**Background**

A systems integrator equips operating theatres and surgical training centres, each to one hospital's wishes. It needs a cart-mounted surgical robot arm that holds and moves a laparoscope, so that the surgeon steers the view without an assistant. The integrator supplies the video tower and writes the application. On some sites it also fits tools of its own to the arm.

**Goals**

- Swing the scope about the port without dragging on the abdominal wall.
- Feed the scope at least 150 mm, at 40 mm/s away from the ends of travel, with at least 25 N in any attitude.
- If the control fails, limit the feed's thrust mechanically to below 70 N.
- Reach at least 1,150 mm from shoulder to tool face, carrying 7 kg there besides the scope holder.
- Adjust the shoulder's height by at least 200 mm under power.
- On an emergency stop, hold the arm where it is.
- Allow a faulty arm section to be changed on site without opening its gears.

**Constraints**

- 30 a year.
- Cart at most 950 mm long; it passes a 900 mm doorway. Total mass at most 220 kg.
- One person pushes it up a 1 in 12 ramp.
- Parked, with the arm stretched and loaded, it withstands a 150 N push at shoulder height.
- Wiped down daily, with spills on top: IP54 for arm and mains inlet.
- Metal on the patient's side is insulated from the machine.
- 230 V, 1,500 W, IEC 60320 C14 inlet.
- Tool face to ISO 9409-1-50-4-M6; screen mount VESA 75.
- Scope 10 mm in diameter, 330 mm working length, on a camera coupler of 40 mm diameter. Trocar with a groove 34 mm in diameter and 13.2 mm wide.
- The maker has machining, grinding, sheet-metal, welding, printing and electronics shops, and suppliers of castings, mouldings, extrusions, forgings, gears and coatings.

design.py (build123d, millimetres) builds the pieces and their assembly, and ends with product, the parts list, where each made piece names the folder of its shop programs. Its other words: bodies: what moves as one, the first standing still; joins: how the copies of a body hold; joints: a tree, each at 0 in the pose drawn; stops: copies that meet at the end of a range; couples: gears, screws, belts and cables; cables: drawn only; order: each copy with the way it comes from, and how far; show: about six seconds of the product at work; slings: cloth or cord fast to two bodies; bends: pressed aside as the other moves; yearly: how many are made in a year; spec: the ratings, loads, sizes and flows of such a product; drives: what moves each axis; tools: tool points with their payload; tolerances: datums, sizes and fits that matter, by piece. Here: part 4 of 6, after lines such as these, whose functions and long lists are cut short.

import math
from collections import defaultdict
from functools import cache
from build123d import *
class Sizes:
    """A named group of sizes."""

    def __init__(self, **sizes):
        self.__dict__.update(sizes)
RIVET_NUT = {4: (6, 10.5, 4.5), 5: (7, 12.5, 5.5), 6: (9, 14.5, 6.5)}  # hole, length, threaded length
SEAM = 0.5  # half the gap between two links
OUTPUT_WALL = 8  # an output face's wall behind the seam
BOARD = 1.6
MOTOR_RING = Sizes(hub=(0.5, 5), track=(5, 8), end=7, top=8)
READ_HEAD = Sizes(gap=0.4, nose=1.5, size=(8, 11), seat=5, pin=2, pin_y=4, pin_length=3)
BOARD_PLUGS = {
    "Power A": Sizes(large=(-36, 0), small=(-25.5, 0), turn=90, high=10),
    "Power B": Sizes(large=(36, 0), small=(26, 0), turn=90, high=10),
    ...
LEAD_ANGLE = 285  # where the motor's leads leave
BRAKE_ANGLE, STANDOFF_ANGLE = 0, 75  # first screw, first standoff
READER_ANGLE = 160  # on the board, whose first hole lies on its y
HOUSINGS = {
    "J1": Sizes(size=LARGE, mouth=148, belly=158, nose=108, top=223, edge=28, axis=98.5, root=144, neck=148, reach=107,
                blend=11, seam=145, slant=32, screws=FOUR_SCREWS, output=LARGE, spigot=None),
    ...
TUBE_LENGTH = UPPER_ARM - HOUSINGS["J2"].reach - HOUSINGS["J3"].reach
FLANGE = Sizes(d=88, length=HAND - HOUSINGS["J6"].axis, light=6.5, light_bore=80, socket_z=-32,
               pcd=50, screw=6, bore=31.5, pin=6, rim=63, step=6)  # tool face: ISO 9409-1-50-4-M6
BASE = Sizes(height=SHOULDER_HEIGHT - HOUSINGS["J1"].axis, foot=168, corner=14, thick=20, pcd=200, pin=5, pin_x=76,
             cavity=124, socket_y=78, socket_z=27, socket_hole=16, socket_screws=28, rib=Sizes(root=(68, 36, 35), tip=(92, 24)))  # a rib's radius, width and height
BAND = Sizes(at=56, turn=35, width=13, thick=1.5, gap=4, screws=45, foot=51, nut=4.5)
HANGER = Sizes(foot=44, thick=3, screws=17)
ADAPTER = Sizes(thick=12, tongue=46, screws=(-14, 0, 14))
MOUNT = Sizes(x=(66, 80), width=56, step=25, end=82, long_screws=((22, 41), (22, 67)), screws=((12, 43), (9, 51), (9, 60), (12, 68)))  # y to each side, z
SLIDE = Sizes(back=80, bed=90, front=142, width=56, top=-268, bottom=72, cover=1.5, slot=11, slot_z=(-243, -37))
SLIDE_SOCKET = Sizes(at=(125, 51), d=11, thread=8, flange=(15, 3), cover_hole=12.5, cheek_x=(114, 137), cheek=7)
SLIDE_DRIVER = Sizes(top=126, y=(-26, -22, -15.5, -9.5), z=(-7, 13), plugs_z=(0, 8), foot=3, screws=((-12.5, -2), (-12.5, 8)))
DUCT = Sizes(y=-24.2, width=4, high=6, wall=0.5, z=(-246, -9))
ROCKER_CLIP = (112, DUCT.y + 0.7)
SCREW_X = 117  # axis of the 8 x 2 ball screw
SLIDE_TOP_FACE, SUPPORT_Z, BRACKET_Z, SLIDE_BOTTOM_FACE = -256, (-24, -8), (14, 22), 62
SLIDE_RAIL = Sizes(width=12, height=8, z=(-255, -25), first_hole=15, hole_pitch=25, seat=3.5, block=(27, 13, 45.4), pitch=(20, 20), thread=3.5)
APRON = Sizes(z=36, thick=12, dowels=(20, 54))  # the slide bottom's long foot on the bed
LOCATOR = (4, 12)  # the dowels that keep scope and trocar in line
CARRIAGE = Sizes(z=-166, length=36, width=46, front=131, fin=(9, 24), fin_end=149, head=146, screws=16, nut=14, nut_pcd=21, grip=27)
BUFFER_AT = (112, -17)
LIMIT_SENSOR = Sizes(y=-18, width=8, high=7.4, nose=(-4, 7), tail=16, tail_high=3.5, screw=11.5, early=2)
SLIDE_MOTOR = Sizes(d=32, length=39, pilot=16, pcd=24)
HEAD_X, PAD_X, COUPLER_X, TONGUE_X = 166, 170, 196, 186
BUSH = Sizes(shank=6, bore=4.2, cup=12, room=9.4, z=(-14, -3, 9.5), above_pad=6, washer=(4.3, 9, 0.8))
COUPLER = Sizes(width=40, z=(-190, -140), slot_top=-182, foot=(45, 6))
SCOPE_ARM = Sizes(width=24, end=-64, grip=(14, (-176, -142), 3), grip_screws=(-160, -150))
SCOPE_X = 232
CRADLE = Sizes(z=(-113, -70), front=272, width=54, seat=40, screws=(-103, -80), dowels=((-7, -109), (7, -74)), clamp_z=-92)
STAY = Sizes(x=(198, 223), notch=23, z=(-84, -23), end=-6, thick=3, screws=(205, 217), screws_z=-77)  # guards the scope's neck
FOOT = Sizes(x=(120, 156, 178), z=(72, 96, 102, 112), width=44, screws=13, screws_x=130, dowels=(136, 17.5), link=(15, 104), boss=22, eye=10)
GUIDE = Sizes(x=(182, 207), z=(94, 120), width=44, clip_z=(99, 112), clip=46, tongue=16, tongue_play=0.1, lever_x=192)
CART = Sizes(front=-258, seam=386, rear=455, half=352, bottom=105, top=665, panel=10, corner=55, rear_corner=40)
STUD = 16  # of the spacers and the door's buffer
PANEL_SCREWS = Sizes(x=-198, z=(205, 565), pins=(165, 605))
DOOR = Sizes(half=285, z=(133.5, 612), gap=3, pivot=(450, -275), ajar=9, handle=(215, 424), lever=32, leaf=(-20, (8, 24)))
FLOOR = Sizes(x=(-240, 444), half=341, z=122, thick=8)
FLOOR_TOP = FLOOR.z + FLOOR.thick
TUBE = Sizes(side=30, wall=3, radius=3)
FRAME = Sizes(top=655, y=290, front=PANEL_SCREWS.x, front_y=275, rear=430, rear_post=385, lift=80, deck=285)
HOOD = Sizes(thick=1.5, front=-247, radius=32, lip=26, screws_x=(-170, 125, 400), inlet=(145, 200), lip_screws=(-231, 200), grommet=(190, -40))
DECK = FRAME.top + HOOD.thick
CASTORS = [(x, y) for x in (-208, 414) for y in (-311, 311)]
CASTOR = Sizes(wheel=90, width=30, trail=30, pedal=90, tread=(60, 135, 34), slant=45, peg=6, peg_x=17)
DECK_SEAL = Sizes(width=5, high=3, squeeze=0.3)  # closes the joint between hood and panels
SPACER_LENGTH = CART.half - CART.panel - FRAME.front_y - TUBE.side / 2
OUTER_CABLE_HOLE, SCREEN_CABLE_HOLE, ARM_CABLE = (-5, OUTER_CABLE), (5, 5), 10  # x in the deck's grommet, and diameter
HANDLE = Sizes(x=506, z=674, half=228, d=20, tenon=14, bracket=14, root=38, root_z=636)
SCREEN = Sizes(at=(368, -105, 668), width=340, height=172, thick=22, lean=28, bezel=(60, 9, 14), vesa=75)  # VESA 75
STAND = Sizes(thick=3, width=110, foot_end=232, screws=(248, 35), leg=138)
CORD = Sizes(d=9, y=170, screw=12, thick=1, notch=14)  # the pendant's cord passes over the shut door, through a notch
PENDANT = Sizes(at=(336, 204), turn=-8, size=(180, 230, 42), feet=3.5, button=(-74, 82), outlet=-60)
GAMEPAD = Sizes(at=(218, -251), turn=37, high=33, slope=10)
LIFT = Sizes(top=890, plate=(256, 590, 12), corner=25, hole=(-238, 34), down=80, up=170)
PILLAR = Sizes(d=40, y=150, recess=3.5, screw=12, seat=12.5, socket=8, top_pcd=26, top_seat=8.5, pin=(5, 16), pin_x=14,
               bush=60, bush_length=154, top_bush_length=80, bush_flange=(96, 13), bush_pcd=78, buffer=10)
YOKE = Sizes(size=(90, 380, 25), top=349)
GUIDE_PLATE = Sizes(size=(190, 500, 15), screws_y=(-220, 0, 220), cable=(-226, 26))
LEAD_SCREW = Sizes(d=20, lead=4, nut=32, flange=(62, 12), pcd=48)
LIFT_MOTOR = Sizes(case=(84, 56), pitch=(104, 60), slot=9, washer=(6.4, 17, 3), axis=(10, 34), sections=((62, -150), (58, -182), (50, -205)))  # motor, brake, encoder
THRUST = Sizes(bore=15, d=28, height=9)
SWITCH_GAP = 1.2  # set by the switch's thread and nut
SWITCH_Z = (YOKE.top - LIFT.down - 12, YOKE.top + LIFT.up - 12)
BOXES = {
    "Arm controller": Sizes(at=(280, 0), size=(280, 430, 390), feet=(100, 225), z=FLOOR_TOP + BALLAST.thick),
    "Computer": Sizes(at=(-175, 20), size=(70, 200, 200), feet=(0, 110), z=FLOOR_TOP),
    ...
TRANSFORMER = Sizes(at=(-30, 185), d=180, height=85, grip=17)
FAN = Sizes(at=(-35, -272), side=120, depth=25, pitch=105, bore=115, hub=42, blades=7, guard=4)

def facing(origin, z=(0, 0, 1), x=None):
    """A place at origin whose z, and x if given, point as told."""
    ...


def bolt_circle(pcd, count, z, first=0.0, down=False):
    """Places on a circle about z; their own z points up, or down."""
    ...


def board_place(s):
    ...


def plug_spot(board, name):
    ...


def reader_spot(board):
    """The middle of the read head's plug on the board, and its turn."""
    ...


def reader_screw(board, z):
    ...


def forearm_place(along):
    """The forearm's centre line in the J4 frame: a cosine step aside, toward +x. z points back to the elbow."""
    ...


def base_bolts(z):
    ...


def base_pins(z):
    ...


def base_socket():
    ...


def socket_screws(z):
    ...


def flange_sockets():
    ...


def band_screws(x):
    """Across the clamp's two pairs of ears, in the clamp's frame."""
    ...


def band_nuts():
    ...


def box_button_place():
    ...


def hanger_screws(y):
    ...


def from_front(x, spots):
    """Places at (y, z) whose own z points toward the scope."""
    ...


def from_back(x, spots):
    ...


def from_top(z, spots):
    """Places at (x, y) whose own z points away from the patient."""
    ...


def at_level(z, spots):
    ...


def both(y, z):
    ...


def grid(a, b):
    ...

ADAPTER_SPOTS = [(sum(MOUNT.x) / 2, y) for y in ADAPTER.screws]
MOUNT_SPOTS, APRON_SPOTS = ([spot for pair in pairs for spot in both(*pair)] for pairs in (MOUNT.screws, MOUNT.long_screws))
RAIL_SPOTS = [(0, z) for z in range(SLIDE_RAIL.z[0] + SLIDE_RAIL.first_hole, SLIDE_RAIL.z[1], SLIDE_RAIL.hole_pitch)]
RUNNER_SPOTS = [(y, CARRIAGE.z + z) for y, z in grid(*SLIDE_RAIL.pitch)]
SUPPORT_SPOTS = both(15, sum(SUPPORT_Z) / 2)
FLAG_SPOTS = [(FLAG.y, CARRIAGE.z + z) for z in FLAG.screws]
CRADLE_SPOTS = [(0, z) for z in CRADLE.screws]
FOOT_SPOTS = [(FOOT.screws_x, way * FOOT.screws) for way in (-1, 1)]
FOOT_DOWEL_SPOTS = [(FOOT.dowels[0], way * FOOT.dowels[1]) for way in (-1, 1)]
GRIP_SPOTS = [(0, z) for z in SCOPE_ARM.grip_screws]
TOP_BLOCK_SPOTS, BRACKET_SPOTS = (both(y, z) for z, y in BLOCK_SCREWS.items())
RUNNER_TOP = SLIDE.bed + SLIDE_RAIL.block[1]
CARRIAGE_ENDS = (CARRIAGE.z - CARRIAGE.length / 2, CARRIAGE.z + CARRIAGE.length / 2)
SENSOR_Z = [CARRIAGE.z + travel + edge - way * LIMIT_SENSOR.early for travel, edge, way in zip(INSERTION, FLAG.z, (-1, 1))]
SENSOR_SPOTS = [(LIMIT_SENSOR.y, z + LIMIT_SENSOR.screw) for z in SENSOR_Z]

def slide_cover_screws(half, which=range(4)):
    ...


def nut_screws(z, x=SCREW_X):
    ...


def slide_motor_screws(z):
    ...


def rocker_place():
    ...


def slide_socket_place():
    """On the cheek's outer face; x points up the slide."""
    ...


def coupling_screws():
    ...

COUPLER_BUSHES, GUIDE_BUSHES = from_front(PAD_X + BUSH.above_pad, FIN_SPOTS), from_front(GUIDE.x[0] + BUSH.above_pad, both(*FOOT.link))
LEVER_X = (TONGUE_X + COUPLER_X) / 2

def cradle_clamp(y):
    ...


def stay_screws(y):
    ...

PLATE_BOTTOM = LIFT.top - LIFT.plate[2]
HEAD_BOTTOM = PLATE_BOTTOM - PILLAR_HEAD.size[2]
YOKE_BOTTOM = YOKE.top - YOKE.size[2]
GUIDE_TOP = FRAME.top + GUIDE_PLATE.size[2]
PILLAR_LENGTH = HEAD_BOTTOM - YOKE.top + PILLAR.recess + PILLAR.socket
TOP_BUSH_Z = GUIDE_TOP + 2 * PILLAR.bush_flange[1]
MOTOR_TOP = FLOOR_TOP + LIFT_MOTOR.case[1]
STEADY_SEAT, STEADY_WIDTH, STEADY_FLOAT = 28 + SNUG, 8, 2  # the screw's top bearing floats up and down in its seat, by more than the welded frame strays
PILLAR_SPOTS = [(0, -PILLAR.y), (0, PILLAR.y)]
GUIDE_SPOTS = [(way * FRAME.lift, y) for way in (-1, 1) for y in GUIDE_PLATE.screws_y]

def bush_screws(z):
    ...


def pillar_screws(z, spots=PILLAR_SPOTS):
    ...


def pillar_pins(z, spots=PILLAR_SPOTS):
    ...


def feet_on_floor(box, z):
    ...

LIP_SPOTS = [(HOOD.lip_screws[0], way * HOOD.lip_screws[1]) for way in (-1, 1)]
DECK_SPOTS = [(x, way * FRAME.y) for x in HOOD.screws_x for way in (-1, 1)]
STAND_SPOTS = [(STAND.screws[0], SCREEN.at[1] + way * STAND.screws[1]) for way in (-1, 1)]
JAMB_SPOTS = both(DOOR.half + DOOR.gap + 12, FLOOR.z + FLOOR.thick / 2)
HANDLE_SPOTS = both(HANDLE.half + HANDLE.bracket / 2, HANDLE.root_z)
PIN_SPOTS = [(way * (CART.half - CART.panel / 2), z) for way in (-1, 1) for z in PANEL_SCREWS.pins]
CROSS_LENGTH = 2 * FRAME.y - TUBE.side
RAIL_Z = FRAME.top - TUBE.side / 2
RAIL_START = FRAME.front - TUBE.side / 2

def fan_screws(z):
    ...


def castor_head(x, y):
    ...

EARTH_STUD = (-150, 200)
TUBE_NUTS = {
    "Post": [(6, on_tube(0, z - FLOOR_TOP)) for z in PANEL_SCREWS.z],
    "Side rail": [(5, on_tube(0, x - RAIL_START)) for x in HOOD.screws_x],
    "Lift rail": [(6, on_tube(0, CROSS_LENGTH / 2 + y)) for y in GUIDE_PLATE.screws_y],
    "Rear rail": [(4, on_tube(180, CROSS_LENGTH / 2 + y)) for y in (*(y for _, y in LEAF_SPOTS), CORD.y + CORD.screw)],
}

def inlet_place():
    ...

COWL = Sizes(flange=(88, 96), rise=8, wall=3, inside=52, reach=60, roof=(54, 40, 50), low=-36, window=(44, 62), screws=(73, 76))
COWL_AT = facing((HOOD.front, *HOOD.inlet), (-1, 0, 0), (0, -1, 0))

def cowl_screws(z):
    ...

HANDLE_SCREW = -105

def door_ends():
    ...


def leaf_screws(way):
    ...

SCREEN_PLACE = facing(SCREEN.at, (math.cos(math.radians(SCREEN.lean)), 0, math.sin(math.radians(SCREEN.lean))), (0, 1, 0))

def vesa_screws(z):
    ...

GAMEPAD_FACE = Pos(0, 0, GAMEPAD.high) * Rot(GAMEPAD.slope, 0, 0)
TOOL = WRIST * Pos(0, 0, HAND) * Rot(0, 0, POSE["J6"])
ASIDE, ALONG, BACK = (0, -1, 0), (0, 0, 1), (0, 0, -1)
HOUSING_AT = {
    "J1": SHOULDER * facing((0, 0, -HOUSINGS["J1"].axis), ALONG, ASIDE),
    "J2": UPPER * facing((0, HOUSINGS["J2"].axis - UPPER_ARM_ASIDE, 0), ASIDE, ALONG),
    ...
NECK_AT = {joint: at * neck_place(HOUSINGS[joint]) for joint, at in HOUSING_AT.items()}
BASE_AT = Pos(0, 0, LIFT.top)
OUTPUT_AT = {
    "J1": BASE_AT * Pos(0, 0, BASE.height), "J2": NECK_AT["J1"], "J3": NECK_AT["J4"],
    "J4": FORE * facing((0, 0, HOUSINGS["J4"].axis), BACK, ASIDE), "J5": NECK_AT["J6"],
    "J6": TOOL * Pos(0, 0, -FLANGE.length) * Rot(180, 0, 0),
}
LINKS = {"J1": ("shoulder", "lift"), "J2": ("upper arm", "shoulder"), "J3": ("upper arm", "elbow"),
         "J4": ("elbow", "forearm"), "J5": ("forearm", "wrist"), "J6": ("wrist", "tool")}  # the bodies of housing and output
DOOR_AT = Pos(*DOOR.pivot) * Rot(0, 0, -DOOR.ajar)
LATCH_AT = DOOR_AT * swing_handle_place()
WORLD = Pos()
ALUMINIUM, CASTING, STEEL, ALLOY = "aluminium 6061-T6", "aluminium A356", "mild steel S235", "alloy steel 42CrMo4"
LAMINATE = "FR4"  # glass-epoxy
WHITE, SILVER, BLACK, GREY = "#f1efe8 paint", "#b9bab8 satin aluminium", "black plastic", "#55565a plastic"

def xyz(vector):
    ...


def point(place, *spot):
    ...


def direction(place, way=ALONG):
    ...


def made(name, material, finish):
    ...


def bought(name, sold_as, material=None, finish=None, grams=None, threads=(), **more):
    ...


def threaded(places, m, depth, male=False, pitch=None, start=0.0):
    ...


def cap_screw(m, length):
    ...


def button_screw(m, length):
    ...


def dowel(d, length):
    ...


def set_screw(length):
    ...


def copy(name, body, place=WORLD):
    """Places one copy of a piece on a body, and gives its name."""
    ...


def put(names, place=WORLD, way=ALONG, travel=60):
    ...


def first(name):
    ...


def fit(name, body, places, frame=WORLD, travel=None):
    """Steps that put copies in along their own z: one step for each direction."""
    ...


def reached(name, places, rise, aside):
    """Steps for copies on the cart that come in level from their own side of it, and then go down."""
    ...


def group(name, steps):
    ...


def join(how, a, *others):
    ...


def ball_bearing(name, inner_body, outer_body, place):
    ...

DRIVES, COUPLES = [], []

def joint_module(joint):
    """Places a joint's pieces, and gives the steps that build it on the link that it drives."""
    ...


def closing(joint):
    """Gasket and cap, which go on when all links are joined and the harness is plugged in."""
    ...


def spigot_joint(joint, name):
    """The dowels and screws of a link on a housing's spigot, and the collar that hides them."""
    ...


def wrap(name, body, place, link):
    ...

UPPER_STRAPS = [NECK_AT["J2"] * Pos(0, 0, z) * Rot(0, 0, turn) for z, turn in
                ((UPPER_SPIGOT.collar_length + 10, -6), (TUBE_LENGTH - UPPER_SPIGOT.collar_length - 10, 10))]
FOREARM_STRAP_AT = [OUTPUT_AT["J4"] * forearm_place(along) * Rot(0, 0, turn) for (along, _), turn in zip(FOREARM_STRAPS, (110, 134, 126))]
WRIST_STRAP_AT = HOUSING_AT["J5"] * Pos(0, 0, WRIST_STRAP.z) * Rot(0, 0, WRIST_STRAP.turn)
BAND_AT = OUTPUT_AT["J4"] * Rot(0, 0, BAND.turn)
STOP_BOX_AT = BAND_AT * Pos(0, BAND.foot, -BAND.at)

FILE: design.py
def arm_steps():
    base = copy(made("Base", CASTING, "#bdbebb paint"), "lift", BASE_AT)
    socket_at = BASE_AT * base_socket()
    connector = "keyed rectangular connector, 48 V 40 A with bus and safety pairs"
    socket = copy(bought("Arm socket", connector, "zinc", "zinc", 60), "lift", socket_at)
    plug = copy(bought("Arm plug", connector, "zinc", "#8c8d8f paint", 140), "lift", socket_at)
    pins = fit(dowel(BASE.pin, 30), "lift", base_pins(PLATE_BOTTOM - 10), travel=30)
    join("press", "Pillar head-1", *pins[0]["put"])
    shoulder = group("shoulder", [first(base), put(socket, socket_at, travel=20), *fit(cap_screw(3, 10), "lift", socket_screws(4), socket_at),
                                  *joint_module("J1"), *joint_module("J2")])

    tube = copy(made("Upper arm", ALUMINIUM, SILVER), "upper arm", NECK_AT["J2"])
    forearm = copy(made("Forearm", CASTING, WHITE), "forearm", OUTPUT_AT["J4"])
    elbow = group("elbow", [first(forearm), *joint_module("J4"), *joint_module("J3")])
    at = OUTPUT_AT["J6"]
    flange = copy(made("Tool flange", ALUMINIUM, SILVER), "tool", at)
    light = copy(bought("Light ring", "RGB LED status ring 24 V 2 W, with four wires", "PC", "#ecdcff plastic", 12), "tool", at * Pos(0, 0, -SEAM - FLANGE.light))
    join("glue", light, flange)
    outlet = bought("Tool socket", "capped M8 socket with lead, 8 poles: 24 V 1.5 A, three inputs, three outputs", "brass", BLACK, 6, threaded([WORLD], 8, 7, male=True))
    wrist = group("wrist", [first(flange), put(light, at, travel=25), *fit(outlet, "tool", flange_sockets(), at, travel=15), *joint_module("J6"), *joint_module("J5")])
    # Shoulder, elbow and wrist are built, run in and calibrated on the bench. Each is changed as a unit, with its gears closed, by the screws under its collars
    arm = group("arm", [first(shoulder), put(tube, NECK_AT["J2"]), *spigot_joint("J2", "Upper arm collar"), put(elbow, NECK_AT["J2"]), *spigot_joint("J3", "Upper arm collar"),
                        put(wrist, NECK_AT["J5"], BACK), *spigot_joint("J5", "Wrist collar"), *(step for joint in HOUSINGS for step in closing(joint))])
    # J1 is turned aside to tighten the bolt that lies under its neck
    bolts = [{"put": [copy(cap_screw(8, 40), "lift", BASE_AT * at)], "path": [[0, 0, 52], [*xyz(3 * at.position)[:2], 0]]} for at in base_bolts(BASE.thick - 8)]
    steps = [*pins, put(arm, travel=25), *bolts, put(plug, socket_at, travel=20)]

    at, ear = BAND_AT, BAND.gap / 2 + BAND.thick
    halves = [copy(bought(f"{side} clamp half", f"{side.lower()} half of a pipe clamp 75 mm", "stainless steel", "stainless steel", 22, threads), "forearm", at)
              for side, threads in (("Near", ()), ("Far", threaded(band_nuts(), 4, BAND.nut)))]
    join("clamp", forearm, *halves)
    station = "emergency stop box, two break contacts, with guard and M4 brass inserts"
    box = copy(bought("Stop box", station, "ABS", "#e6e4de plastic", 120, threaded(hanger_screws(HANGER.thick), 4, 8.5)), "forearm", STOP_BOX_AT)
    button = copy(bought("Stop box button", station, "ABS", "#a8242a plastic", 10), "forearm", STOP_BOX_AT * box_button_place())
    stop = group("stop box", [{"put": [box, button]}, put(copy(made("Stop hanger", ALUMINIUM, SILVER), "forearm", STOP_BOX_AT), at, ASIDE, 15),
                              *fit(button_screw(4, 10), "forearm", hanger_screws(0), STOP_BOX_AT)])
    return [*steps, put(halves[1], at, (-1, 0, 0)), put(halves[0], at, (1, 0, 0)), put(stop, at, (0, 1, 0), 20),
            *fit(cap_screw(4, 10), "forearm", band_screws(ear), at),
            *(wrap("Upper arm strap", "upper arm", place, tube) for place in UPPER_STRAPS),
            *(wrap(f"Forearm strap {'ABC'[k]}", "forearm", place, forearm) for k, place in enumerate(FOREARM_STRAP_AT)),
            wrap("Wrist strap", "forearm", WRIST_STRAP_AT, "J5 housing-1")]


CLIP_PLACES = [facing((SLIDE.back + 22, y, SLIDE.top), BACK, (1, 0, 0)) for y in (17, -17)]
SCOPE_AT, SCREW_AT = TOOL * Pos(SCOPE_X, 0), TOOL * Pos(SCREW_X, 0)


def holder_steps():
    front, back = (1, 0, 0), (-1, 0, 0)
    part = lambda name, body="tool": copy(made(name, ALUMINIUM, SILVER), body, TOOL)
    laminate = lambda name, body="tool": copy(made(name, LAMINATE, BLACK), body, TOOL)
    screws = lambda m, length, places, body="tool": fit(cap_screw(m, length), body, places, TOOL)
    guide, ball_screw = "miniature profile rail 12 x 230 with long runner", "ball screw 8 x 2 with flanged nut"
    support, motor = "fixed support unit with paired angular bearings, bore 6", "flat brushless servo motor 32 mm, 24 V 15 W 0.022 N m, with encoder and brake"
    rail = copy(bought("Slide rail", guide, "stainless steel", "bright steel", 140), "tool", TOOL)
    runner = copy(bought("Slide runner", guide, "stainless steel", "bright steel", 54, threaded(from_front(RUNNER_TOP, RUNNER_SPOTS), 3, SLIDE_RAIL.thread)), "carriage", TOOL)
    lock_nut = lambda male: threaded([Pos(0, 0, SUPPORT_Z[1])], 6, 6, male, pitch=0.75)
    screw = copy(bought("Ball screw", ball_screw, "bearing steel", "bright steel", 95, lock_nut(True)), "slide screw", SCREW_AT)
    nut = copy(bought("Ball nut", ball_screw, "bearing steel", "bright steel", 25), "carriage", SCREW_AT)
    case = copy(bought("Support case", support, "aluminium", "blackened steel", 70), "tool", TOOL)
    sleeve = copy(bought("Support sleeve", support, "steel", "bright steel", 12, lock_nut(False)), "slide screw", SCREW_AT)
    coupling = copy(bought("Coupling", "friction slip coupling 16 x 18, bores 6, set to 0.016 N m", "aluminium", "aluminium", 10, threaded(coupling_screws(), 3, 5)), "slide screw", SCREW_AT)
    set_screws = [fit(set_screw(5), "slide screw", [at], SCREW_AT)[0] for at in coupling_screws()]
    stator = copy(bought("Slide motor", motor, "aluminium", "black paint", 115, threaded(bolt_circle(SLIDE_MOTOR.pcd, 3, BRACKET_Z[1], down=True), 3, 6)), "tool", SCREW_AT)
    shaft = copy(bought("Slide motor shaft", motor, "steel", "bright steel", 9), "slide screw", SCREW_AT)
    floating = ball_bearing("625", "slide screw", "tool", SCREW_AT * Pos(0, 0, SLIDE_TOP_FACE - 5.5))
    buffer = bought("Slide buffer", "self-adhesive rubber buffer 8 x 8", "rubber", "black rubber", 0.5)
    buffers = [copy(buffer, "tool", TOOL * at) for at in (Pos(*BUFFER_AT, SLIDE_TOP_FACE), from_top(SUPPORT_Z[0], [BUFFER_AT])[0])]
    carriage, top, bed = part("Carriage", "carriage"), part("Slide top"), part("Slide bed")
    join("press", screw, floating[0])
    join("glue", buffers[0], top)
    join("glue", buffers[1], case)
    drive = group("slide drive", [first(part("Motor bracket")), put([stator, shaft], TOOL, ALONG, 30), *screws(3, 12, slide_motor_screws(BRACKET_Z[0]))])
    flagged = group("carriage with flag", [first(carriage), put(copy(made("Sensor flag", STEEL, "zinc steel"), "carriage", TOOL), TOOL, back, 10),
                                           *screws(3, 30, from_front(RUNNER_TOP + CARRIAGE.grip, FLAG_SPOTS), "carriage")])
    feed = group("feed", [{"put": [screw, nut]}, put(flagged, TOOL, BACK, 130), *screws(3, 10, nut_screws(CARRIAGE_ENDS[1] + 4), "carriage"),
                          put([case, sleeve], TOOL, ALONG, 40), put(buffers[1], TOOL, BACK, 10), put(coupling, TOOL, ALONG, 20), set_screws[0],
                          put(drive, TOOL, ALONG, 20), set_screws[1], put(floating, TOOL, BACK, 15)])
    rocker = copy(bought("Rocker switch", "sealed momentary rocker switch 24 V, 13 x 24", "PA6", BLACK, 5), "tool", TOOL * rocker_place())
    join("press", rocker, top)
    wire_clip = copy(bought("Wire clip", "self-adhesive clip for three wires", "PA6", BLACK, 0.3), "tool", TOOL * Pos(*ROCKER_CLIP, SLIDE_TOP_FACE))
    join("glue", wire_clip, top)
    end = group("slide end", [first(top), put([buffers[0], wire_clip], TOOL, ALONG, 10), put(rocker, TOOL, BACK, 15)])

    def dowels(piece, places, body="tool"):
        """Pressed into piece, half their length proud."""
        steps = fit(dowel(*LOCATOR), body, [at * Pos(0, 0, -LOCATOR[1] / 2) for at in places], TOOL)
        join("press", piece, *steps[0]["put"])
        return steps

    def insulated(length, places, body):
        """Tightened to 1.2 N m."""
        return [*fit(made("Insulating bush", LAMINATE, "#b5b88a plastic"), body, places, TOOL, travel=40),
                *fit(bought("Washer M4", "ISO7089 M4"), body, places, TOOL, travel=25),
                *fit(cap_screw(4, length), body, [at * Pos(0, 0, BUSH.washer[2]) for at in places], TOOL, travel=length + 22)]

    bottom, foot = part("Slide bottom"), part("Guide foot")
    socket_at = TOOL * slide_socket_place()
    socket = copy(bought("Slide socket", "press-in M8 socket with lead, 5 poles, 24 V 3 A", "brass", "nickel", 7,
                         threaded([WORLD], SLIDE_SOCKET.thread, SLIDE_SOCKET.cheek, pitch=1)), "tool", socket_at)
    join("press", socket, bottom)
    plug = copy(bought("Slide plug", "angled M8 plug, 5 poles, 24 V 3 A, moulded on its cable", "TPU", BLACK, 10,
                       threaded([WORLD], SLIDE_SOCKET.thread, SLIDE_SOCKET.cheek - 1, male=True, pitch=1)), "tool", socket_at)
    driver = copy(bought("Slide driver", "miniature field bus servo driver 24 V 2 A, with brake output, four inputs and keyed plugs", "aluminium", "#3b3f45 paint", 14), "tool", TOOL)
    duct = copy(bought("Wire duct", f"self-adhesive slotted wire duct {DUCT.width} x {DUCT.high} with lid", "PVC", GREY, 3), "tool", TOOL)
    join("glue", duct, bed)
    sensor = bought("Limit sensor", "flat inductive limit sensor 24 V, 8 x 20, range 2.5 mm on steel", "plastic", "#d8a21a plastic", 3)
    cover = copy(made("Slide cover", "aluminium 5052-H32", SILVER), "tool", TOOL)
    clips = [copy(bought("Cable clip", "self-adhesive cable clip 7 mm", "PA6", BLACK, 2), "tool", TOOL * at) for at in CLIP_PLACES]
    lips = [copy(bought(name, "self-adhesive brush strip 12 x 1.5, 212 long", "PA6", BLACK, 2, flexible=True), "tool", TOOL) for name in ("Near slot lip", "Far slot lip")]
    join("glue", cover, *lips)
    shield = group("slide cover", [first(cover), put(lips, TOOL, back, 10)])
    join("glue", top, *clips)
    covered = lambda spot: abs(spot[1] - CARRIAGE.z) < SLIDE_RAIL.block[2] / 2 + 3
    rail_screws = lambda hidden: screws(3, 10, from_front(SLIDE.bed + SLIDE_RAIL.seat, [spot for spot in RAIL_SPOTS if covered(spot) == hidden]))
    slide = group("slide", [
        first(bed), put([rail, runner], TOOL, front, 20), *rail_screws(False),
        {**rail_screws(True)[0], "aside": {runner: [round(50 * v, 4) for v in direction(TOOL)]}},
        put([duct, driver], TOOL, front, 20), *screws(3, 10, from_front(SLIDE.bed + SLIDE_DRIVER.foot, SLIDE_DRIVER.screws)),
        *fit(sensor, "tool", [facing((SLIDE.bed, LIMIT_SENSOR.y, z), front, ALONG) for z in SENSOR_Z], TOOL, travel=20),
        *screws(3, 10, from_front(SLIDE.bed + LIMIT_SENSOR.tail_high, SENSOR_SPOTS)),
        put(group("slide bottom", [first(bottom), *dowels(bottom, from_back(SLIDE.bed, both(*APRON.dowels))), put(socket, socket_at, BACK, 15)]), TOOL, front, 20),
        put(feed, TOOL, front), *screws(3, 30, from_front(RUNNER_TOP + CARRIAGE.grip, RUNNER_SPOTS), "carriage"), *screws(4, 40, from_front(SLIDE.bed + 34, SUPPORT_SPOTS)),
        put(end, TOOL, BACK, 30), *screws(3, 12, from_back(SLIDE.back + 4, TOP_BLOCK_SPOTS + BRACKET_SPOTS)),
        put(part("Mount block"), TOOL, back, 20), *screws(3, 16, from_back(MOUNT.x[0] + 6.5, MOUNT_SPOTS)), *screws(4, 30, from_back(MOUNT.x[0] + 4.5, APRON_SPOTS)),
        put(shield, TOOL, front, 80), *fit(button_screw(3, 8), "tool", slide_cover_screws(SLIDE.width / 2), TOOL), put(clips, TOOL, BACK, 20),
        put(part("Adapter plate"), TOOL, back, 30), *screws(5, 20, from_top(0, ADAPTER_SPOTS)),
        put(part("Carriage head", "carriage"), TOOL, front, 20), put(laminate("Coupler pad", "carriage"), TOOL, front, 20), put(part("Coupler block", "carriage"), TOOL, front, 20),
        *insulated(35, COUPLER_BUSHES, "carriage"),
        put(group("guide foot", [first(foot), *dowels(foot, from_top(FOOT.z[0], FOOT_DOWEL_SPOTS))]), TOOL, ALONG, 20), *screws(4, 30, at_level(FOOT.z[0] + 23, FOOT_SPOTS)),
        put(laminate("Guide pad"), TOOL, front, 20), put(part("Guide block"), TOOL, front, 20), *insulated(25, GUIDE_BUSHES, "tool")])

    pin = fit(dowel(FLANGE.pin, 14), "tool", [Pos(FLANGE.pcd / 2, 0, -8)], TOOL, travel=20)
    join("press", pin[0]["put"][0], "Tool flange-1")
    lever = bought("Clamping lever", "clamping lever M4 x 20", "stainless steel", "stainless steel", 14, threaded([WORLD], 4, 20, male=True))
    thumb = bought("Thumb screw", "knurled thumb screw M5 x 10", "stainless steel", "stainless steel", 14, threaded([WORLD], 5, 10, male=True))
    seat = part("Scope cradle", "carriage")
    sheet = lambda name: copy(made(name, "aluminium 5052-H32", SILVER), "carriage", TOOL)
    cradle = group("cradle", [first(seat), *dowels(seat, from_back(COUPLER_X, CRADLE.dowels), "carriage"), put(part("Scope arm", "carriage"), TOOL, back, 20),
                              *screws(4, 16, from_back(TONGUE_X + 4.5, CRADLE_SPOTS), "carriage"),
                              put(sheet("Grip plate"), TOOL, front, 10), *fit(button_screw(3, 8), "carriage", from_front(COUPLER_X + SCOPE_ARM.grip[2], GRIP_SPOTS), TOOL),
                              put(sheet("Scope stay"), TOOL, (0, 1, 0), 45), *fit(button_screw(3, 8), "carriage", stay_screws(CRADLE.width / 2 + STAY.thick), TOOL)])
    clip = copy(made("Trocar clip", "acetal (POM)", BLACK), "tool", TOOL)
    trocar = copy(bought("Trocar", "laparoscopic trocar 11 mm with gas tap", "PC", "#d9dde0 plastic", 35, prop=True), "tool", SCOPE_AT)
    camera = "HD endoscope camera head with eyepiece coupler"
    scope = copy(bought("Scope", "rigid laparoscope 10 x 330", "stainless steel", "stainless steel", 220, prop=True), "carriage", SCOPE_AT)
    coupler = copy(bought("Camera coupler", camera, "aluminium", "black paint", 90), "carriage", SCOPE_AT)
    head = copy(bought("Camera head", camera, "aluminium", "#b4b5b0 paint", 160), "carriage", SCOPE_AT)
    join("snap", trocar, clip)
    join("snap", scope, coupler)  # the coupler's sprung jaws are drawn as a bead
    optics = group("optics", [{"put": [coupler, head]}, put(scope, TOOL, ALONG, 20)])
    # Over the whole stroke the driver holds the thrust to 40 N: feeding upward, 28 at the scope's tip and 12 of weight. Should that fail, the coupling
    # slips at 45 N; it also lets a hand draw the scope out against the brake. In the last 25 mm at each end the speed is held to 10 mm/s
    DRIVES.append({"joint": "insertion", "by": [stator, shaft], "rated": 40, "peak": 45, "speed": 50, "brake": True})
    COUPLES.append({"follows": "slide screw", "drive": "insertion", "ratio": -180, "between": [screw, nut], "unit": True})
    return [*pin, put(slide, TOOL, ALONG, 15), *screws(6, 16, bolt_circle(FLANGE.pcd, 4, ADAPTER.thick - 6.5, 45)), put(plug, socket_at, travel=15),
            put(cradle, TOOL, front, 30), *fit(lever, "carriage", [facing((LEVER_X, 0, COUPLER.z[0]), BACK, ASIDE)], TOOL, travel=25),
            put(clip, TOOL, BACK, 25), *fit(lever, "tool", [facing((GUIDE.lever_x, 0, GUIDE.clip_z[0]), BACK, (0.5, -0.866, 0))], TOOL, travel=25),
            put(trocar, TOOL, front, 50), put(optics, TOOL, BACK, 400), *fit(thumb, "carriage", [cradle_clamp(CRADLE.seat / 2 + 10)], TOOL, travel=15)]

def lift_steps():
    motor = "worm gear servo motor 24 V 120 W, 225 rpm, 4 N m, hollow shaft, with multi-turn absolute encoder and power-off brake"
    screw_set = "lead screw Tr20 x 4 with bronze nut and safety nut"
    floor, thrust = Pos(0, 0, FLOOR_TOP), "axial ball bearing 15 x 28 x 9"
    case = copy(bought("Lift motor", motor, "aluminium", "dark grey paint", 3400), "cart", floor)
    hub = copy(bought("Lift motor hub", motor, "steel", "bright steel", 100), "lift screw", floor)
    washers = [copy(bought(name, thrust, "bearing steel", "bright steel", 12), body, Pos(0, 0, MOTOR_TOP + k * THRUST.height / 2))
               for k, (name, body) in enumerate((("Thrust bearing housing washer", "cart"), ("Thrust bearing shaft washer", "lift screw")))]
    screw = copy(bought("Lead screw", screw_set, "steel C45", "bright steel", 1050), "lift screw")
    nut = copy(bought("Lead nut", screw_set, "bronze", "bronze", 460), "lift", Pos(0, 0, YOKE_BOTTOM))
    yoke = copy(made("Yoke", ALUMINIUM, "aluminium"), "lift", Pos(0, 0, YOKE_BOTTOM))
    pillar = bought("Pillar", f"hardened linear shaft {PILLAR.d} x {PILLAR_LENGTH:g}, ends tapped M{PILLAR.screw} and 4 x M8, with dowel hole", "hardened shaft steel", "chrome", 5030,
                    threaded([Rot(180, 0, 0)], PILLAR.screw, 25) + threaded(pillar_screws(PILLAR_LENGTH, [(0, 0)]), 8, 20))
    pillars = fit(pillar, "lift", at_level(YOKE.top - PILLAR.recess, PILLAR_SPOTS), travel=20)
    buffer = bought("Pillar buffer", f"rubber buffer ring 39 x 58 x {PILLAR.buffer}", "rubber", "black rubber", 17)
    rings, top_rings = (fit(buffer, "lift", at_level(z, PILLAR_SPOTS), travel=travel) for z, travel in ((YOKE.top, 530), (HEAD_BOTTOM - PILLAR.buffer, 30)))
    for column, *pair in zip(pillars[0]["put"], rings[0]["put"], top_rings[0]["put"]):
        join("press", column, *pair)
    steady = ball_bearing("6001", "lift screw", "cart", Pos(0, 0, FRAME.top + STEADY_FLOAT))
    pins = fit(dowel(*PILLAR.pin), "lift", pillar_pins(YOKE.top - PILLAR.recess - PILLAR.pin[1] / 2))
    join("press", yoke, *pins[0]["put"])
    # The thrust bearing comes apart: its shaft washer is pressed onto the bare screw, and its housing washer and balls lie on the motor
    spindle = group("lift spindle", [{"put": [screw, nut]}, put(washers[1], WORLD, BACK, 70)])
    carriage = group("lift carriage", [first(yoke), *pins, *pillars, *fit(cap_screw(PILLAR.screw, 30), "lift", from_top(YOKE_BOTTOM + PILLAR.seat, PILLAR_SPOTS)), *rings,
                                       put(spindle, WORLD, BACK, 360), put(steady, travel=15),
                                       *fit(cap_screw(6, 25), "lift", bolt_circle(LEAD_SCREW.pcd, 4, YOKE_BOTTOM - LEAD_SCREW.flange[1], 45, down=True))])
    plate = copy(made("Guide plate", ALUMINIUM, "aluminium"), "cart", Pos(0, 0, FRAME.top))
    sleeve = copy(bought("Lift cable sleeve", f"flanged rubber cable sleeve for a {GUIDE_PLATE.cable[1]} mm hole", "rubber", "black rubber", 4), "cart",
                  Pos(0, GUIDE_PLATE.cable[0], GUIDE_TOP))
    guide = group("guide plate", [first(plate), put(sleeve, travel=25)])
    join("press", plate, sleeve)
    join("press", screw, steady[0], washers[1])
    join("rests", washers[0], case)
    bush = bought("Ball bush", f"long flanged linear ball bush 40 x 60 x {PILLAR.bush_length}", "steel", "bright steel", 1900)
    top_bush = bought("Top ball bush", f"flanged linear ball bush 40 x 60 x {PILLAR.top_bush_length}", "steel", "bright steel", 1060)
    washer = bought("Wide washer M6", "heavy washer 6.4 x 17 x 3, DIN 7349", "steel", "zinc steel", 4.6)
    feet = lambda z: at_level(FLOOR_TOP + 8 + z, grid(*LIFT_MOTOR.pitch))
    DRIVES.append({"joint": "lift", "by": [case, hub], "rated": 1800, "peak": 3000, "speed": 15, "brake": True})
    COUPLES.append({"follows": "lift screw", "drive": "lift", "ratio": -360 / LEAD_SCREW.lead, "between": [screw, nut], "unit": True})
    return [put([case, hub], travel=100), put(washers[0], travel=20), put(carriage, travel=560), put(guide, travel=230), *fit(cap_screw(6, 30), "cart", at_level(GUIDE_TOP, GUIDE_SPOTS)),
            *fit(bush, "cart", at_level(GUIDE_TOP, PILLAR_SPOTS), travel=340), put([copy(top_bush, "cart", at) for at in from_top(TOP_BUSH_Z, PILLAR_SPOTS)], travel=200),
            *fit(cap_screw(8, 40), "cart", bush_screws(TOP_BUSH_Z)), *top_rings,
            put(copy(made("Pillar head", ALUMINIUM, "aluminium"), "lift", Pos(0, 0, HEAD_BOTTOM))), *fit(cap_screw(8, 25), "lift", pillar_screws(PLATE_BOTTOM - PILLAR.top_seat)),
            *reached(washer, feet(0), 150, 340), *reached(cap_screw(6, 20), feet(LIFT_MOTOR.washer[2]), 150, 340)]


def frame_steps():
    paint = "dark grey paint"
    floor = copy(made("Floor plate", STEEL, paint), "cart")
    nuts = []

    def tube(name, place):
        piece = copy(made(name, STEEL, paint), "cart", place)
        for m, at in TUBE_NUTS.get(name, ()):
            _, length, thread = RIVET_NUT[m]
            nut = bought(f"Rivet nut M{m}", f"blind rivet nut M{m}, reduced head, sheet 0.5-3", "steel", "zinc steel", round(m ** 3 / 70, 1),
                         threaded([WORLD], m, length, start=length - thread))
            nuts.extend(fit(nut, "cart", [place * at], travel=length + 3))
            join("crimp", piece, *nuts[-1]["put"])
        return piece

    posts = [tube("Post", Pos(x, way * y, FLOOR_TOP) * Rot(0, 0, 90 * way * (x < 0)))
             for way in (-1, 1) for x, y in ((FRAME.front, FRAME.front_y), (FRAME.rear_post, FRAME.y))]
    sides = [tube("Side rail", facing((RAIL_START, way * FRAME.y, RAIL_Z), (1, 0, 0), ALONG)) for way in (-1, 1)]
    cross = [tube(name, facing((x, -CROSS_LENGTH / 2, RAIL_Z), (0, 1, 0), ALONG))
             for name, x in (("Cross rail", FRAME.front), ("Lift rail", -FRAME.lift), ("Lift rail", FRAME.lift), ("Cross rail", FRAME.deck), ("Rear rail", FRAME.rear))]
    strut = tube("Switch post", Pos(-FRAME.lift, 0, FLOOR_TOP))
    join("weld", floor, *posts, strut)  # fillet welds, as on the whole frame; those under hood, guide plate and upper pivot are ground flush
    join("weld", strut, cross[1])
    join("weld", cross[0], *posts[::2])
    plugs = []
    for k, (side, way) in enumerate(zip(sides, (-1, 1))):
        join("weld", side, *posts[2 * k:2 * k + 2], *cross)
        plugs.append(copy(bought("Tube plug", "ribbed end plug for square tube 30 x 3", "LDPE", BLACK, 6), "cart", facing((RAIL_START, way * FRAME.y, RAIL_Z), (-1, 0, 0), ALONG)))
        join("press", side, plugs[-1])
    steps = [first(floor), put([*posts, strut]), put(sides), put(cross), *nuts, put(plugs, WORLD, (-1, 0, 0), 20)]
    for k, (x, y) in enumerate(CASTORS, 1):
        name, pedal = ("Front castor", "fixed pedal and locating peg") if x < 0 else ("Castor", "trailing pedal")
        castor = f"swivel castor 90 mm with total lock, {pedal}, M12 stem, 100 kg"
        at, hub = Pos(x, y), facing((x + CASTOR.trail, y - CASTOR.width / 2 - 0.5, CASTOR.wheel / 2), (0, 1, 0))
        steps.append(put([copy(bought(f"{name} stem", castor, "steel", "zinc steel", 200 if x < 0 else 130, threaded([Pos(0, 0, FLOOR.z + 25)], 12, 23, male=True)), "cart",
                               castor_head(x, y)),
                          copy(bought(f"{name} fork", castor, "PA6-GF30", "#e9e8e3 plastic", 220), f"castor {k}", at),
                          copy(bought(f"{name} wheel", castor, "PA6", "#e9e8e3 plastic", 130), f"wheel {k}", hub),
                          copy(bought(f"{name} tyre", castor, "polyurethane", "#55565a rubber", 70), f"wheel {k}", hub)], WORLD, BACK, 30))
    return steps + reached(bought("Lock nut M12", "ISO7040 M12"), at_level(FLOOR_TOP, CASTORS), 20, 60)


SOLD_AS = {"Arm controller": ("arm controller, 100 to 240 V in, 48 V 30 A and field bus out, with braking shunt", 12000),
           "Computer": ("fanless box computer 24 V 60 W with Ethernet and field bus ports", 2800), "Power supply": ("medical power supply 230 V to 24 V 15 A", 1200),
           "Terminal box": ("terminal box, 10 spring terminals of 1.5 mm2", 120),
           "Safety relay": ("two-channel safety relay with contactor, 24 V, with instant contacts and contacts delayed by 1 s", 450), "Axis driver": ("field bus servo driver 24 V 10 A with encoder input, brake output, and bus and fused 24 V passed on", 600)}


def electric_box(name, way=ALONG, travel=30):
    box, (sold_as, grams) = BOXES[name], SOLD_AS[name]
    return [put(copy(bought(name, sold_as, "steel", "#3b3f45 paint", grams), "cart", Pos(*box.at, box.z)), WORLD, way, travel),
            *fit(cap_screw(5, 10 + box.z - FLOOR_TOP), "cart", feet_on_floor(box, box.z + 3))]


FAN_AT = Pos(*FAN.at, FLOOR_TOP)


def electrics_steps():
    at, fan = Pos(*TRANSFORMER.at, FLOOR_TOP), f"axial fan {FAN.side} x {FAN.side} x {FAN.depth}, 24 V 4 W, 135 m3/h, closed corners"
    switch = bought("End switch", "inductive end switch M12 x 1, 24 V, range 3 mm on all metals", "brass", "nickel", 25, threaded([WORLD], 12, 55, male=True, pitch=1))
    spots = [(0, z) for z in SWITCH_Z]
    return [put([copy(switch, "cart", place) for place in from_front(-YOKE.size[0] / 2 - SWITCH_GAP, spots)], WORLD, (-1, 0, 0), 60),
            *fit(bought("Switch nut", "ISO4035 M12x1"), "cart", from_front(TUBE.side / 2 - FRAME.lift, spots), travel=25),
            put(copy(made("Ballast", STEEL, "dark grey paint"), "cart", Pos(0, 0, FLOOR_TOP)), travel=30),
            put(copy(bought("Earth tag", "ring terminal M5", "copper", "tin", 1), "cart", Pos(*EARTH_STUD, FLOOR_TOP)), travel=10),
            *fit(cap_screw(5, 8), "cart", at_level(FLOOR_TOP + 1, [EARTH_STUD])),
            *(step for name in reversed(BOXES) for step in electric_box(name)),
            put(copy(bought("Transformer", "medical isolation transformer 230 V 1500 VA with fuse and inrush limiter", "copper and steel", "black paint", 11500), "cart", at), travel=30),
            *fit(cap_screw(8, 25), "cart", [Pos(0, 0, TRANSFORMER.grip)], at, travel=100),
            put([copy(bought("Fan frame", fan, "PBT-GF30", BLACK, 100), "cart", FAN_AT), copy(bought("Fan rotor", fan, "PBT-GF30", GREY, 70), "fan", FAN_AT)], travel=30),
            put(copy(bought("Fan guard", f"finger guard for a {FAN.side} mm fan", "PA6", BLACK, 20), "cart", FAN_AT * Pos(0, 0, FAN.depth)), travel=15),
            *fit(cap_screw(4, 35), "cart", fan_screws(FAN.depth + FAN.guard), FAN_AT)]


def deck_steps():
    hood = copy(made("Hood", "steel DC01", "#0d0d0f gloss paint"), "cart")
    module = "fused IEC 60320 C14 inlet with booted switch, filter and panel seal, IP54, 230 V 10 A"
    inlet = copy(bought("Mains inlet", module, "PA6-GF30 V0", BLACK, 60), "cart", inlet_place())
    inlet_seal = copy(bought("Inlet seal", module, "silicone", "black rubber", 0.4), "cart", inlet_place())
    cowl = copy(made("Inlet cowl", "PA12", "#0d0d0f gloss paint"), "cart", COWL_AT)
    grommet = copy(bought("Grommet", "split sealing grommet for a 30 mm hole, for cables of 6.5 and 5 mm", "rubber", "black rubber", 5), "cart", Pos(*HOOD.grommet, DECK))
    join("snap", hood, inlet, grommet)
    seal = copy(bought("Deck seal", f"self-adhesive sealing strip {DECK_SEAL.width} x {DECK_SEAL.high}, 3 m", "rubber EPDM", "black rubber", 30), "cart")
    join("glue", seal, hood)
    monitor = "touchscreen 12 inch, 24 V, VESA 75"
    screen = [copy(bought("Screen case", monitor, "aluminium", "#1c1d20 paint", 1300, threaded(vesa_screws(-SCREEN.thick), 4, 8)), "cart", SCREEN_PLACE),
              copy(bought("Screen glass", monitor, "glass", "#5b6066 gloss paint", 110), "cart", SCREEN_PLACE)]
    console = group("screen", [first(copy(made("Screen stand", STEEL, "black paint"), "cart")), put(screen, SCREEN_PLACE, travel=20),
                               *fit(button_screw(4, 10), "cart", vesa_screws(-SCREEN.thick - STAND.thick), SCREEN_PLACE)])
    deck = group("deck", [first(hood), put(grommet, travel=15), put(console, travel=30), *fit(button_screw(5, 12), "cart", at_level(DECK + STAND.thick, STAND_SPOTS)),
                          *fit(bought("Lock nut M5", "ISO7040 M5"), "cart", from_top(FRAME.top, STAND_SPOTS), travel=15),
                          put(cowl, COWL_AT, travel=15), *fit(button_screw(5, 12), "cart", cowl_screws(COWL.wall), COWL_AT),
                          *fit("Lock nut M5", "cart", [at * Rot(180, 0, 0) for at in cowl_screws(-HOOD.thick)], COWL_AT, travel=15)])
    bellows = copy(bought("Bellows", "rectangular bellows 240 x 572 with self-adhesive end frames", "coated fabric", "#141416 fabric", 700), "cart", Pos(0, 0, DECK))
    plate = copy(made("Lift plate", ALUMINIUM, WHITE), "lift", Pos(0, 0, PLATE_BOTTOM))
    join("glue", bellows, hood, plate)
    bung = copy(bought("Plate grommet", f"split sealing grommet for a {LIFT.hole[1]} mm hole and a {ARM_CABLE} mm cable", "rubber", "black rubber", 5), "lift", Pos(0, LIFT.hole[0], LIFT.top))
    join("press", bung, plate)
    lip = FLOOR_TOP + HOOD.thick
    return [put(deck, travel=560), put(copy("Earth tag", "cart", Pos(*LIP_SPOTS[1], lip)), travel=10),
            *fit(button_screw(5, 16), "cart", at_level(DECK, DECK_SPOTS)), *fit(button_screw(5, 8), "cart", at_level(lip, LIP_SPOTS[:1]) + at_level(lip + 1, LIP_SPOTS[1:])),
            put([inlet, inlet_seal], inlet_place(), travel=100), put(seal, WORLD, (-1, 0, 1), 30), put(bellows, travel=240), put(plate), put(bung, travel=20)]


PENDANT_AT = Pos(*PENDANT.at, DECK) * Rot(0, 0, PENDANT.turn)
CORD_CLIP_AT = facing((FRAME.rear, CORD.y + CORD.screw, FRAME.top - TUBE.side), BACK, (0, 1, 0))
GAMEPAD_AT = Pos(*GAMEPAD.at, DECK) * Rot(0, 0, GAMEPAD.turn)


def panel_steps():
    rear, white = (1, 0, 0), "#eeece5 plastic"
    door, hinge, latch = copy(made("Door", "ABS V0", white), "door", DOOR_AT), "pivot hinge with bush, 5 mm pin", "swing-handle cam latch"
    leaves = [("Lower pivot", Pos(*DOOR.pivot, FLOOR_TOP), 1), ("Upper pivot", Pos(*DOOR.pivot, FRAME.top - TUBE.side), -1)]
    bushes = fit(bought("Pivot bush", hinge, "acetal", BLACK, 1), "door", door_ends(), DOOR_AT, travel=20)
    join("press", door, *(step["put"][0] for step in bushes))
    plate = copy(bought("Handle plate", latch, "zinc", "chrome", 130, threaded([Pos(0, HANDLE_SCREW) * Rot(180, 0, 0)], 4, 6.5)), "door", LATCH_AT)
    spindle_end = Pos(0, 0, -CART.panel - 3.8) * Rot(180, 0, 0)
    lever = copy(bought("Handle lever", latch, "zinc", "chrome", 130, threaded([spindle_end], 5, 10)), "latch", LATCH_AT)
    tongue = copy(bought("Handle tongue", latch, "steel", "zinc steel", 40), "latch", LATCH_AT)
    hung = group("door", [first(door), *bushes, put([plate, lever], LATCH_AT, travel=30),
                          *fit(button_screw(4, 16), "door", [Pos(0, HANDLE_SCREW, -CART.panel) * Rot(180, 0, 0)], LATCH_AT),
                          *(put(copy(bought(name, hinge, "stainless steel", "stainless steel", 30), "cart", at), at, (0, 0, -way), 20) for name, at, way in leaves)])
    bar = copy(made("Handle bar", "stainless steel 304", "chrome"), "cart", facing((HANDLE.x, -HANDLE.half, HANDLE.z), (0, 1, 0)))
    brackets = [copy(made("Handle bracket", ALUMINIUM, SILVER), "cart", facing((CART.rear, y, HANDLE.root_z), ASIDE, rear)) for y in (-HANDLE.half, HANDLE.half + HANDLE.bracket)]
    join("press", bar, *brackets)
    handle = group("handle", [first(bar), put(brackets[0], WORLD, ASIDE, 20), put(brackets[1], WORLD, (0, 1, 0), 20)])
    buffer = bought("Door buffer", "rubber buffer 25 x 45, M6 stud", "rubber", "black rubber", 30, threaded([WORLD], 6, STUD, male=True))
    steps = [*fit(buffer, "cart", from_front(FRAME.rear_post + TUBE.side / 2, [(FRAME.y, PANEL_SCREWS.z[1])]), travel=20), put(hung, WORLD, rear, 80),
             *(step for (_, at, way), length in zip(leaves, (10, 16)) for step in fit(cap_screw(4, length), "cart", leaf_screws(way), at)),
             put(copy(bought("Cord clip", f"cord grip, P-clip for a {CORD.d} mm cord", "PA6", BLACK, 2), "cart", CORD_CLIP_AT), CORD_CLIP_AT, travel=20),
             *fit(cap_screw(4, 16), "cart", [Pos(0, 0, 2 * CORD.thick)], CORD_CLIP_AT),
             put(copy(made("Rear panel", "ABS V0", white), "cart"), WORLD, rear, 260), *fit(button_screw(4, 16), "cart", from_front(CART.rear, JAMB_SPOTS)),
             put(tongue, LATCH_AT, BACK, 10), *fit(cap_screw(5, 8), "latch", [spindle_end * Pos(0, 0, 0.2)], LATCH_AT), put(handle, WORLD, rear, 20),
             {"put": [copy(cap_screw(6, 25), "cart", at) for at in from_back(FRAME.rear + TUBE.side / 2 - TUBE.wall, HANDLE_SPOTS)],
              "path": [[-115, 0, 0], [0, 0, -50], [0, -620, 0]]}]

    spacer = bought("Panel spacer", f"hexagon standoff {SPACER_LENGTH:g} long, M6 male and M8 female", "steel", "zinc steel", 98,
                    threaded([WORLD], 6, STUD, male=True) + threaded([Pos(0, 0, SPACER_LENGTH)], 8, 18))
    screw = bought("Panel screw", "slotted panel screw M8 x 22, head 26", "stainless steel", "stainless steel", 25, threaded([WORLD], 8, 22, male=True))
    for way in (-1, 1):
        outward = lambda y: [facing((PANEL_SCREWS.x, way * y, z), (0, way, 0)) for z in PANEL_SCREWS.z]
        panel = copy(made("Side panel", "ABS V0", white), "cart", facing((0, way * (CART.half - CART.panel / 2) + CART.panel / 2, 0), ASIDE, rear))
        pins = fit(dowel(4, 24), "cart", from_front(CART.seam - 14, [spot for spot in PIN_SPOTS if spot[0] * way > 0]), travel=20)
        join("glue", panel, *pins[0]["put"])
        side = group(f"side {'near' if way < 0 else 'far'}", [first(panel), *pins])
        steps += [*fit(spacer, "cart", outward(FRAME.front_y + TUBE.side / 2), travel=20), {"put": [side], "path": [[-14, 0, 0], [0, 40 * way, 0]]},
                  *fit(screw, "cart", outward(CART.half), travel=30)]

    pad, top = "wireless gamepad", GAMEPAD_AT * GAMEPAD_FACE
    parts = [copy(bought("Gamepad", pad, "ABS", "#f2f1ee plastic", 230), "cart", GAMEPAD_AT),
             *(copy(bought("Gamepad cross", pad, "ABS", "#26272b plastic", 2), "cart", top * Pos(x, 17)) for x in (-40, 40)),
             *(copy(bought("Gamepad button", pad, "ABS", GREY, 0.5), "cart", top * Pos(*spot)) for spot in ((-8, 6), (8, 6), (-7, 30), (7, 30), (-54, -26)))]
    unit = "teach pendant, 10 inch, 24 V, with emergency stop"
    pendant = [copy(bought("Pendant", unit, "ABS", "#77797c plastic", 700), "cart", PENDANT_AT),
               copy(bought("Pendant glass", unit, "glass", "#74777c gloss paint", 80), "cart", PENDANT_AT),
               copy(bought("Pendant button", unit, "ABS", "#a8242a plastic", 10), "cart", PENDANT_AT * Pos(*PENDANT.button, PENDANT.size[2] + 26))]
    join("rests", parts[0], "Hood-1")
    join("rests", pendant[0], "Hood-1")
    return steps + [put(parts, WORLD, (-0.5, -0.3, 1), 80), put(pendant, WORLD, (0, 0.5, 1), 80)]


STEPS = [*frame_steps(), *electrics_steps(), *lift_steps(), *deck_steps(), *arm_steps(), *holder_steps(), *panel_steps()]


# ================================================================ cables
# Supply: 230 V 10 A from the fused inlet, through the isolation transformer, to the arm controller and the power supply;
#   the earth wire has a stud of its own on the floor plate, and goes on to the hood; the paint is masked under both tags.
#   The arm is earthed by a core of the arm cable, to the shell of the base's socket.
# 48 V, from a 30 A supply that the arm controller holds to 19 A: by the arm cable to the base's socket, then from drive board to drive board through
#   the cable tubes, on two cores of 4 mm2 as far as J3, 2.5 mm2 to J4, and two pairs of 0.75 mm2 beyond. The large boards pass on 30 A, the small ones 13 A.
#   The field bus and the two safety channels go the same way in a cable of their own.
# Each drive board: its motor (at peak 20 A at J1 and J2, 14 A at J3, 5.5 A in the wrist) on three phase leads; its brake, held at
#   24 V by a pulsed switch; its strain gauges at 3.3 V through the cable tube; both encoders by the read head's lead.
# The flange board ends the chain: it takes 48 V 1.7 A and the bus from J6's board, reads the keypad and makes 24 V 3 A. Through J6's tube
#   it gives each tool socket 24 V, three inputs and three outputs on an eight-core lead, and the light ring 24 V and three switched colours.
# 24 V 15 A, power supply: computer 2.5 A, screen 1 A, fan 0.2 A, safety relay, and through its contactor the axis driver.
# The computer commands all eight axes: the arm controller by Ethernet, and the axis driver and slide driver by a field bus cable.
# Axis driver: lift motor 7 A, with its brake and absolute encoder on a second cable, and two end switches. It passes the switched 24 V and the bus on,
#   by terminal box, outside cable and slide plug: two cores of 0.5 mm2 and a screened pair.
# Slide driver, 24 V 1.5 A: slide motor, 1 A at most, with brake and encoder; two limit sensors and the rocker switch through the duct. Each has its own plug.
# The teach pendant hangs on the arm controller, 24 V 1 A. Its stop button, by the controller's cable to the safety relay, and the one
#   under the forearm, by four cores of the outside cable and on from the terminal box, lie in the relay's two-channel loop:
#   it opens the contactor of lift and slide at once, and has the arm's drives stop within their peak torque and hold until their brakes
#   have closed; after 1 s it cuts the controller's 48 V in any case (stop category 1).
# But for the 48 V cores and the wires of joint motors, light ring and rocker, each cable is drawn as one round bundle; small plugs, and the ties that hold the harness to a standoff, are left out
# The gamepad is wireless. The camera's cable belongs to the video tower, and is drawn as far as the patient.
def run(body, place, *spots):
    return [[body, point(place, *spot)] for spot in spots]


def cable(d, through, finish="black rubber"):
    return {"d": d, "finish": finish, "through": through}


def on_board(joint, *spots, turn=0):
    return run(LINKS[joint][0], HOUSING_AT[joint] * board_place(HOUSINGS[joint].size) * Rot(0, 0, turn), *spots)


def bent_round(through, d):
    """The way of a cable of diameter d, with each corner rounded to three diameters."""
    spots, way = [Vector(spot) for _, spot in through], through[:1]
    for (body, _), before, here, after in zip(through[1:], spots, spots[1:], spots[2:]):
        a, b = (before - here).normalized(), (after - here).normalized()
        half = math.radians(a.get_angle(b)) / 2
        reach = 3 * d / math.tan(half)
        arc = [a * reach, (a + b).normalized() * 3 * d * (1 / math.sin(half) - 1), b * reach] if reach > 1 else [Vector()]
        way += [[body, xyz(here + step)] for step in arc if (here + step - Vector(way[-1][1])).length > 1]
    return way + through[-1:]


def plug_top(joint, name):
    return *plug_spot(HOUSINGS[joint].size.board, name), BOARD + BOARD_PLUGS[name].high


def into_plug(joint, name):
    x, y, z = plug_top(joint, name)
    return on_board(joint, (x, y, z + 6), (x, y, z))


# The harness. Each core has its place in a cable tube, its plugs and its pin in them, and the way round the board's rim that it takes
CORES = (Sizes(spot=(-1.6, -1.5), plug="Power", pin=0.5, way=-1, finish="red rubber"), Sizes(spot=(1.6, -1.5), plug="Power", pin=-0.5, way=-1, finish="black rubber"),
         Sizes(spot=(0, 1.8), plug="Bus", pin=0, way=1, finish="grey rubber"))
POWER_CORES, SIGNAL_CORE = (3, 2.6, 1.6), 3  # 4, 2.5 and 0.75 mm2; bus and stop channels in one sheath, whose plug, 5.7 across, passes the liners first
PAIRED = (((1.1, -1), 0.5), ((1.1, -3), 1.5))  # the two cores of a pole in the wrist: place in the tube and pin in the crimped plug, each to that pole's side
GAUGE_SPOT = (3.15, 0.2)


def wrist_cores(core):
    if core.plug != "Power":
        return [core]
    return [Sizes(**{**vars(core), "spot": (math.copysign(across, core.spot[0]), up), "pin": math.copysign(pin, core.pin)}) for (across, up), pin in PAIRED]


def bundled(joint, spot):
    return [HOUSINGS[joint].size.bundle * v for v in spot]


def in_tube(joint, spot, *levels):
    return run(LINKS[joint][1], HOUSING_AT[joint] * Rot(0, 0, STANDOFF_ANGLE - 90), *((*bundled(joint, spot), z) for z in levels))


def through_joint(joint, core, d):
    """From the driven link, up the cable tube, over to the board's first power or bus plug."""
    s, (x, y, z) = HOUSINGS[joint].size, plug_top(joint, f"{core.plug} A")
    y, crest = y + core.pin * s.board.power_pitch["A"], z + 3 * d + 1
    return in_tube(joint, core.spot, -OUTPUT_WALL, s.sensor_z, s.motor_z, s.encoder_z) + on_board(joint, (*bundled(joint, core.spot), crest), (x, y, crest), (x, y, z))


def out_of_neck(joint, core, d):
    """From the board's second power or bus plug, in a half turn over its rim, down beside the motor and out through the neck."""
    h, (x, y, z) = HOUSINGS[joint], plug_top(joint, f"{core.plug} B")
    cup = math.copysign(min(abs(core.pin), 0.5), core.pin)  # the cores of a pair share one contact, side by side
    s, pin, crest = h.size, Vector(x, y + cup * h.size.board.power_pitch["B"] + (core.pin - cup) * d), z + 3 * d + 1
    rim, case, (across, up) = s.board.d / 2 + 4, s.motor_case / 2, core.spot
    swing = math.acos((pin.length ** 2 + rim ** 2 - (6 * d) ** 2) / (2 * pin.length * rim))
    out = pin.normalized().rotate(Axis.Z, core.way * math.degrees(swing))
    return (on_board(joint, (pin.X, pin.Y, z), (pin.X, pin.Y, crest), out * rim + (0, 0, crest), out * rim - (0, 0, 4), out * (case + 5) + (0, 0, s.brake_z + 3 - s.board_z))
            + run(LINKS[joint][0], HOUSING_AT[joint], (case + 10, up, h.axis + across), (h.reach - OUTPUT_WALL + 4, up, h.axis + across)))


def harness(core):
    """One core from the base's socket to J6, from plug to plug."""
    thick, middle, thin = POWER_CORES if core.plug == "Power" else [SIGNAL_CORE] * 3
    across, up = core.spot
    socket = run("lift", BASE_AT, (across, 6 - BASE.socket_y, BASE.socket_z + up)) + in_tube("J1", core.spot, BASE.socket_z - BASE.height + up)
    tube = run("upper arm", NECK_AT["J2"], *((across, -up, z) for z in (30, TUBE_LENGTH / 2, TUBE_LENGTH - 30)))
    runs = [(thick, socket + through_joint("J1", core, thick)),
            (thick, out_of_neck("J1", core, thick) + through_joint("J2", core, thick)[1:]),
            (thick, out_of_neck("J2", core, thick) + tube + out_of_neck("J3", core, thick)[::-1]),
            (middle, out_of_neck("J4", core, middle) + through_joint("J3", core, middle)[1:])]
    for wire in wrist_cores(core):
        forearm = [["forearm", point(OUTPUT_AT["J4"] * forearm_place(along), *wire.spot, 0)] for along in range(30, 391, 40)]
        runs += [(thin, through_joint("J4", wire, thin)[::-1] + forearm + out_of_neck("J5", wire, thin)[::-1]),
                 (thin, out_of_neck("J6", wire, thin) + through_joint("J5", wire, thin)[1:])]
    return [cable(d, bent_round(way, d), core.finish) for d, way in runs]


def joint_leads(joint):
    """The motor's three phases, the brake and the strain gauges, each to its plug."""
    s, (fixed, out) = HOUSINGS[joint].size, LINKS[joint]
    r, edge = s.lead_radius - 1.5, (s.board.d + s.lead) / 2 + 0.75
    rim, wire, along = s.board.d / 2 + 1.5, round(s.lead / 2.2, 1), HOUSING_AT[joint] * Rot(0, 0, LEAD_ANGLE)
    (x, y, z), pitch = plug_top(joint, "Motor"), s.board.phase_pitch
    leads = []
    for k, colour in zip((-1, 0, 1), ("orange", "yellow", "blue")):
        outward, aside = (0.29 * wire, k * wire / 2) if k else (-0.58 * wire, 0)
        way = [(r, s.ceiling_z - 3), (r, s.brake_z), (r, s.encoder_z), (r + 1, s.encoder_z + 5), (edge, s.board_z - 2), (edge, s.board_z + z + 2)]
        leads.append(cable(wire, run(fixed, along, *((radius + outward, aside, level) for radius, level in way))
                           + on_board(joint, (x + k * pitch, y - 2, z + 6), (x + k * pitch, y, z)), f"{colour} rubber"))
    coil = on_board(joint, (s.brake / 2 - 4, 0, -s.board.standoff), (rim + 2, 0, -4), (rim + 1, 0, 7), (rim - 6, 0, 13), turn=196)
    x, y, z = plug_top(joint, "Gauges")
    bridge = (run(out, OUTPUT_AT[joint], *((s.tube_seat / 2 + 4, 0, s.hub_z - drop) for drop in (2, 7))) + in_tube(joint, GAUGE_SPOT, s.hub_z - 7, s.motor_z, s.encoder_z)
              + on_board(joint, (*bundled(joint, GAUGE_SPOT), z + 6), (x, y, z + 6), (x, y, z)))
    back, level, (header, _) = reader_screw(s.board, 0).position.X + READ_HEAD.size[0] / 2, MOTOR_RING.track[1] - s.board.standoff, reader_spot(s.board)
    reader = (on_board(joint, (back, 3.5, level), (rim + 1, 3.5, level), (rim + 1, 3.5, 12), turn=READER_ANGLE) + on_board(joint, (*header, 12), (*header, BOARD + 4)))
    return [*leads, cable(2, coil + into_plug(joint, "Brake"), "red rubber"), *(cable(d, bent_round(way, d), "grey rubber") for d, way in ((1.2, bridge), (1.5, reader)))]
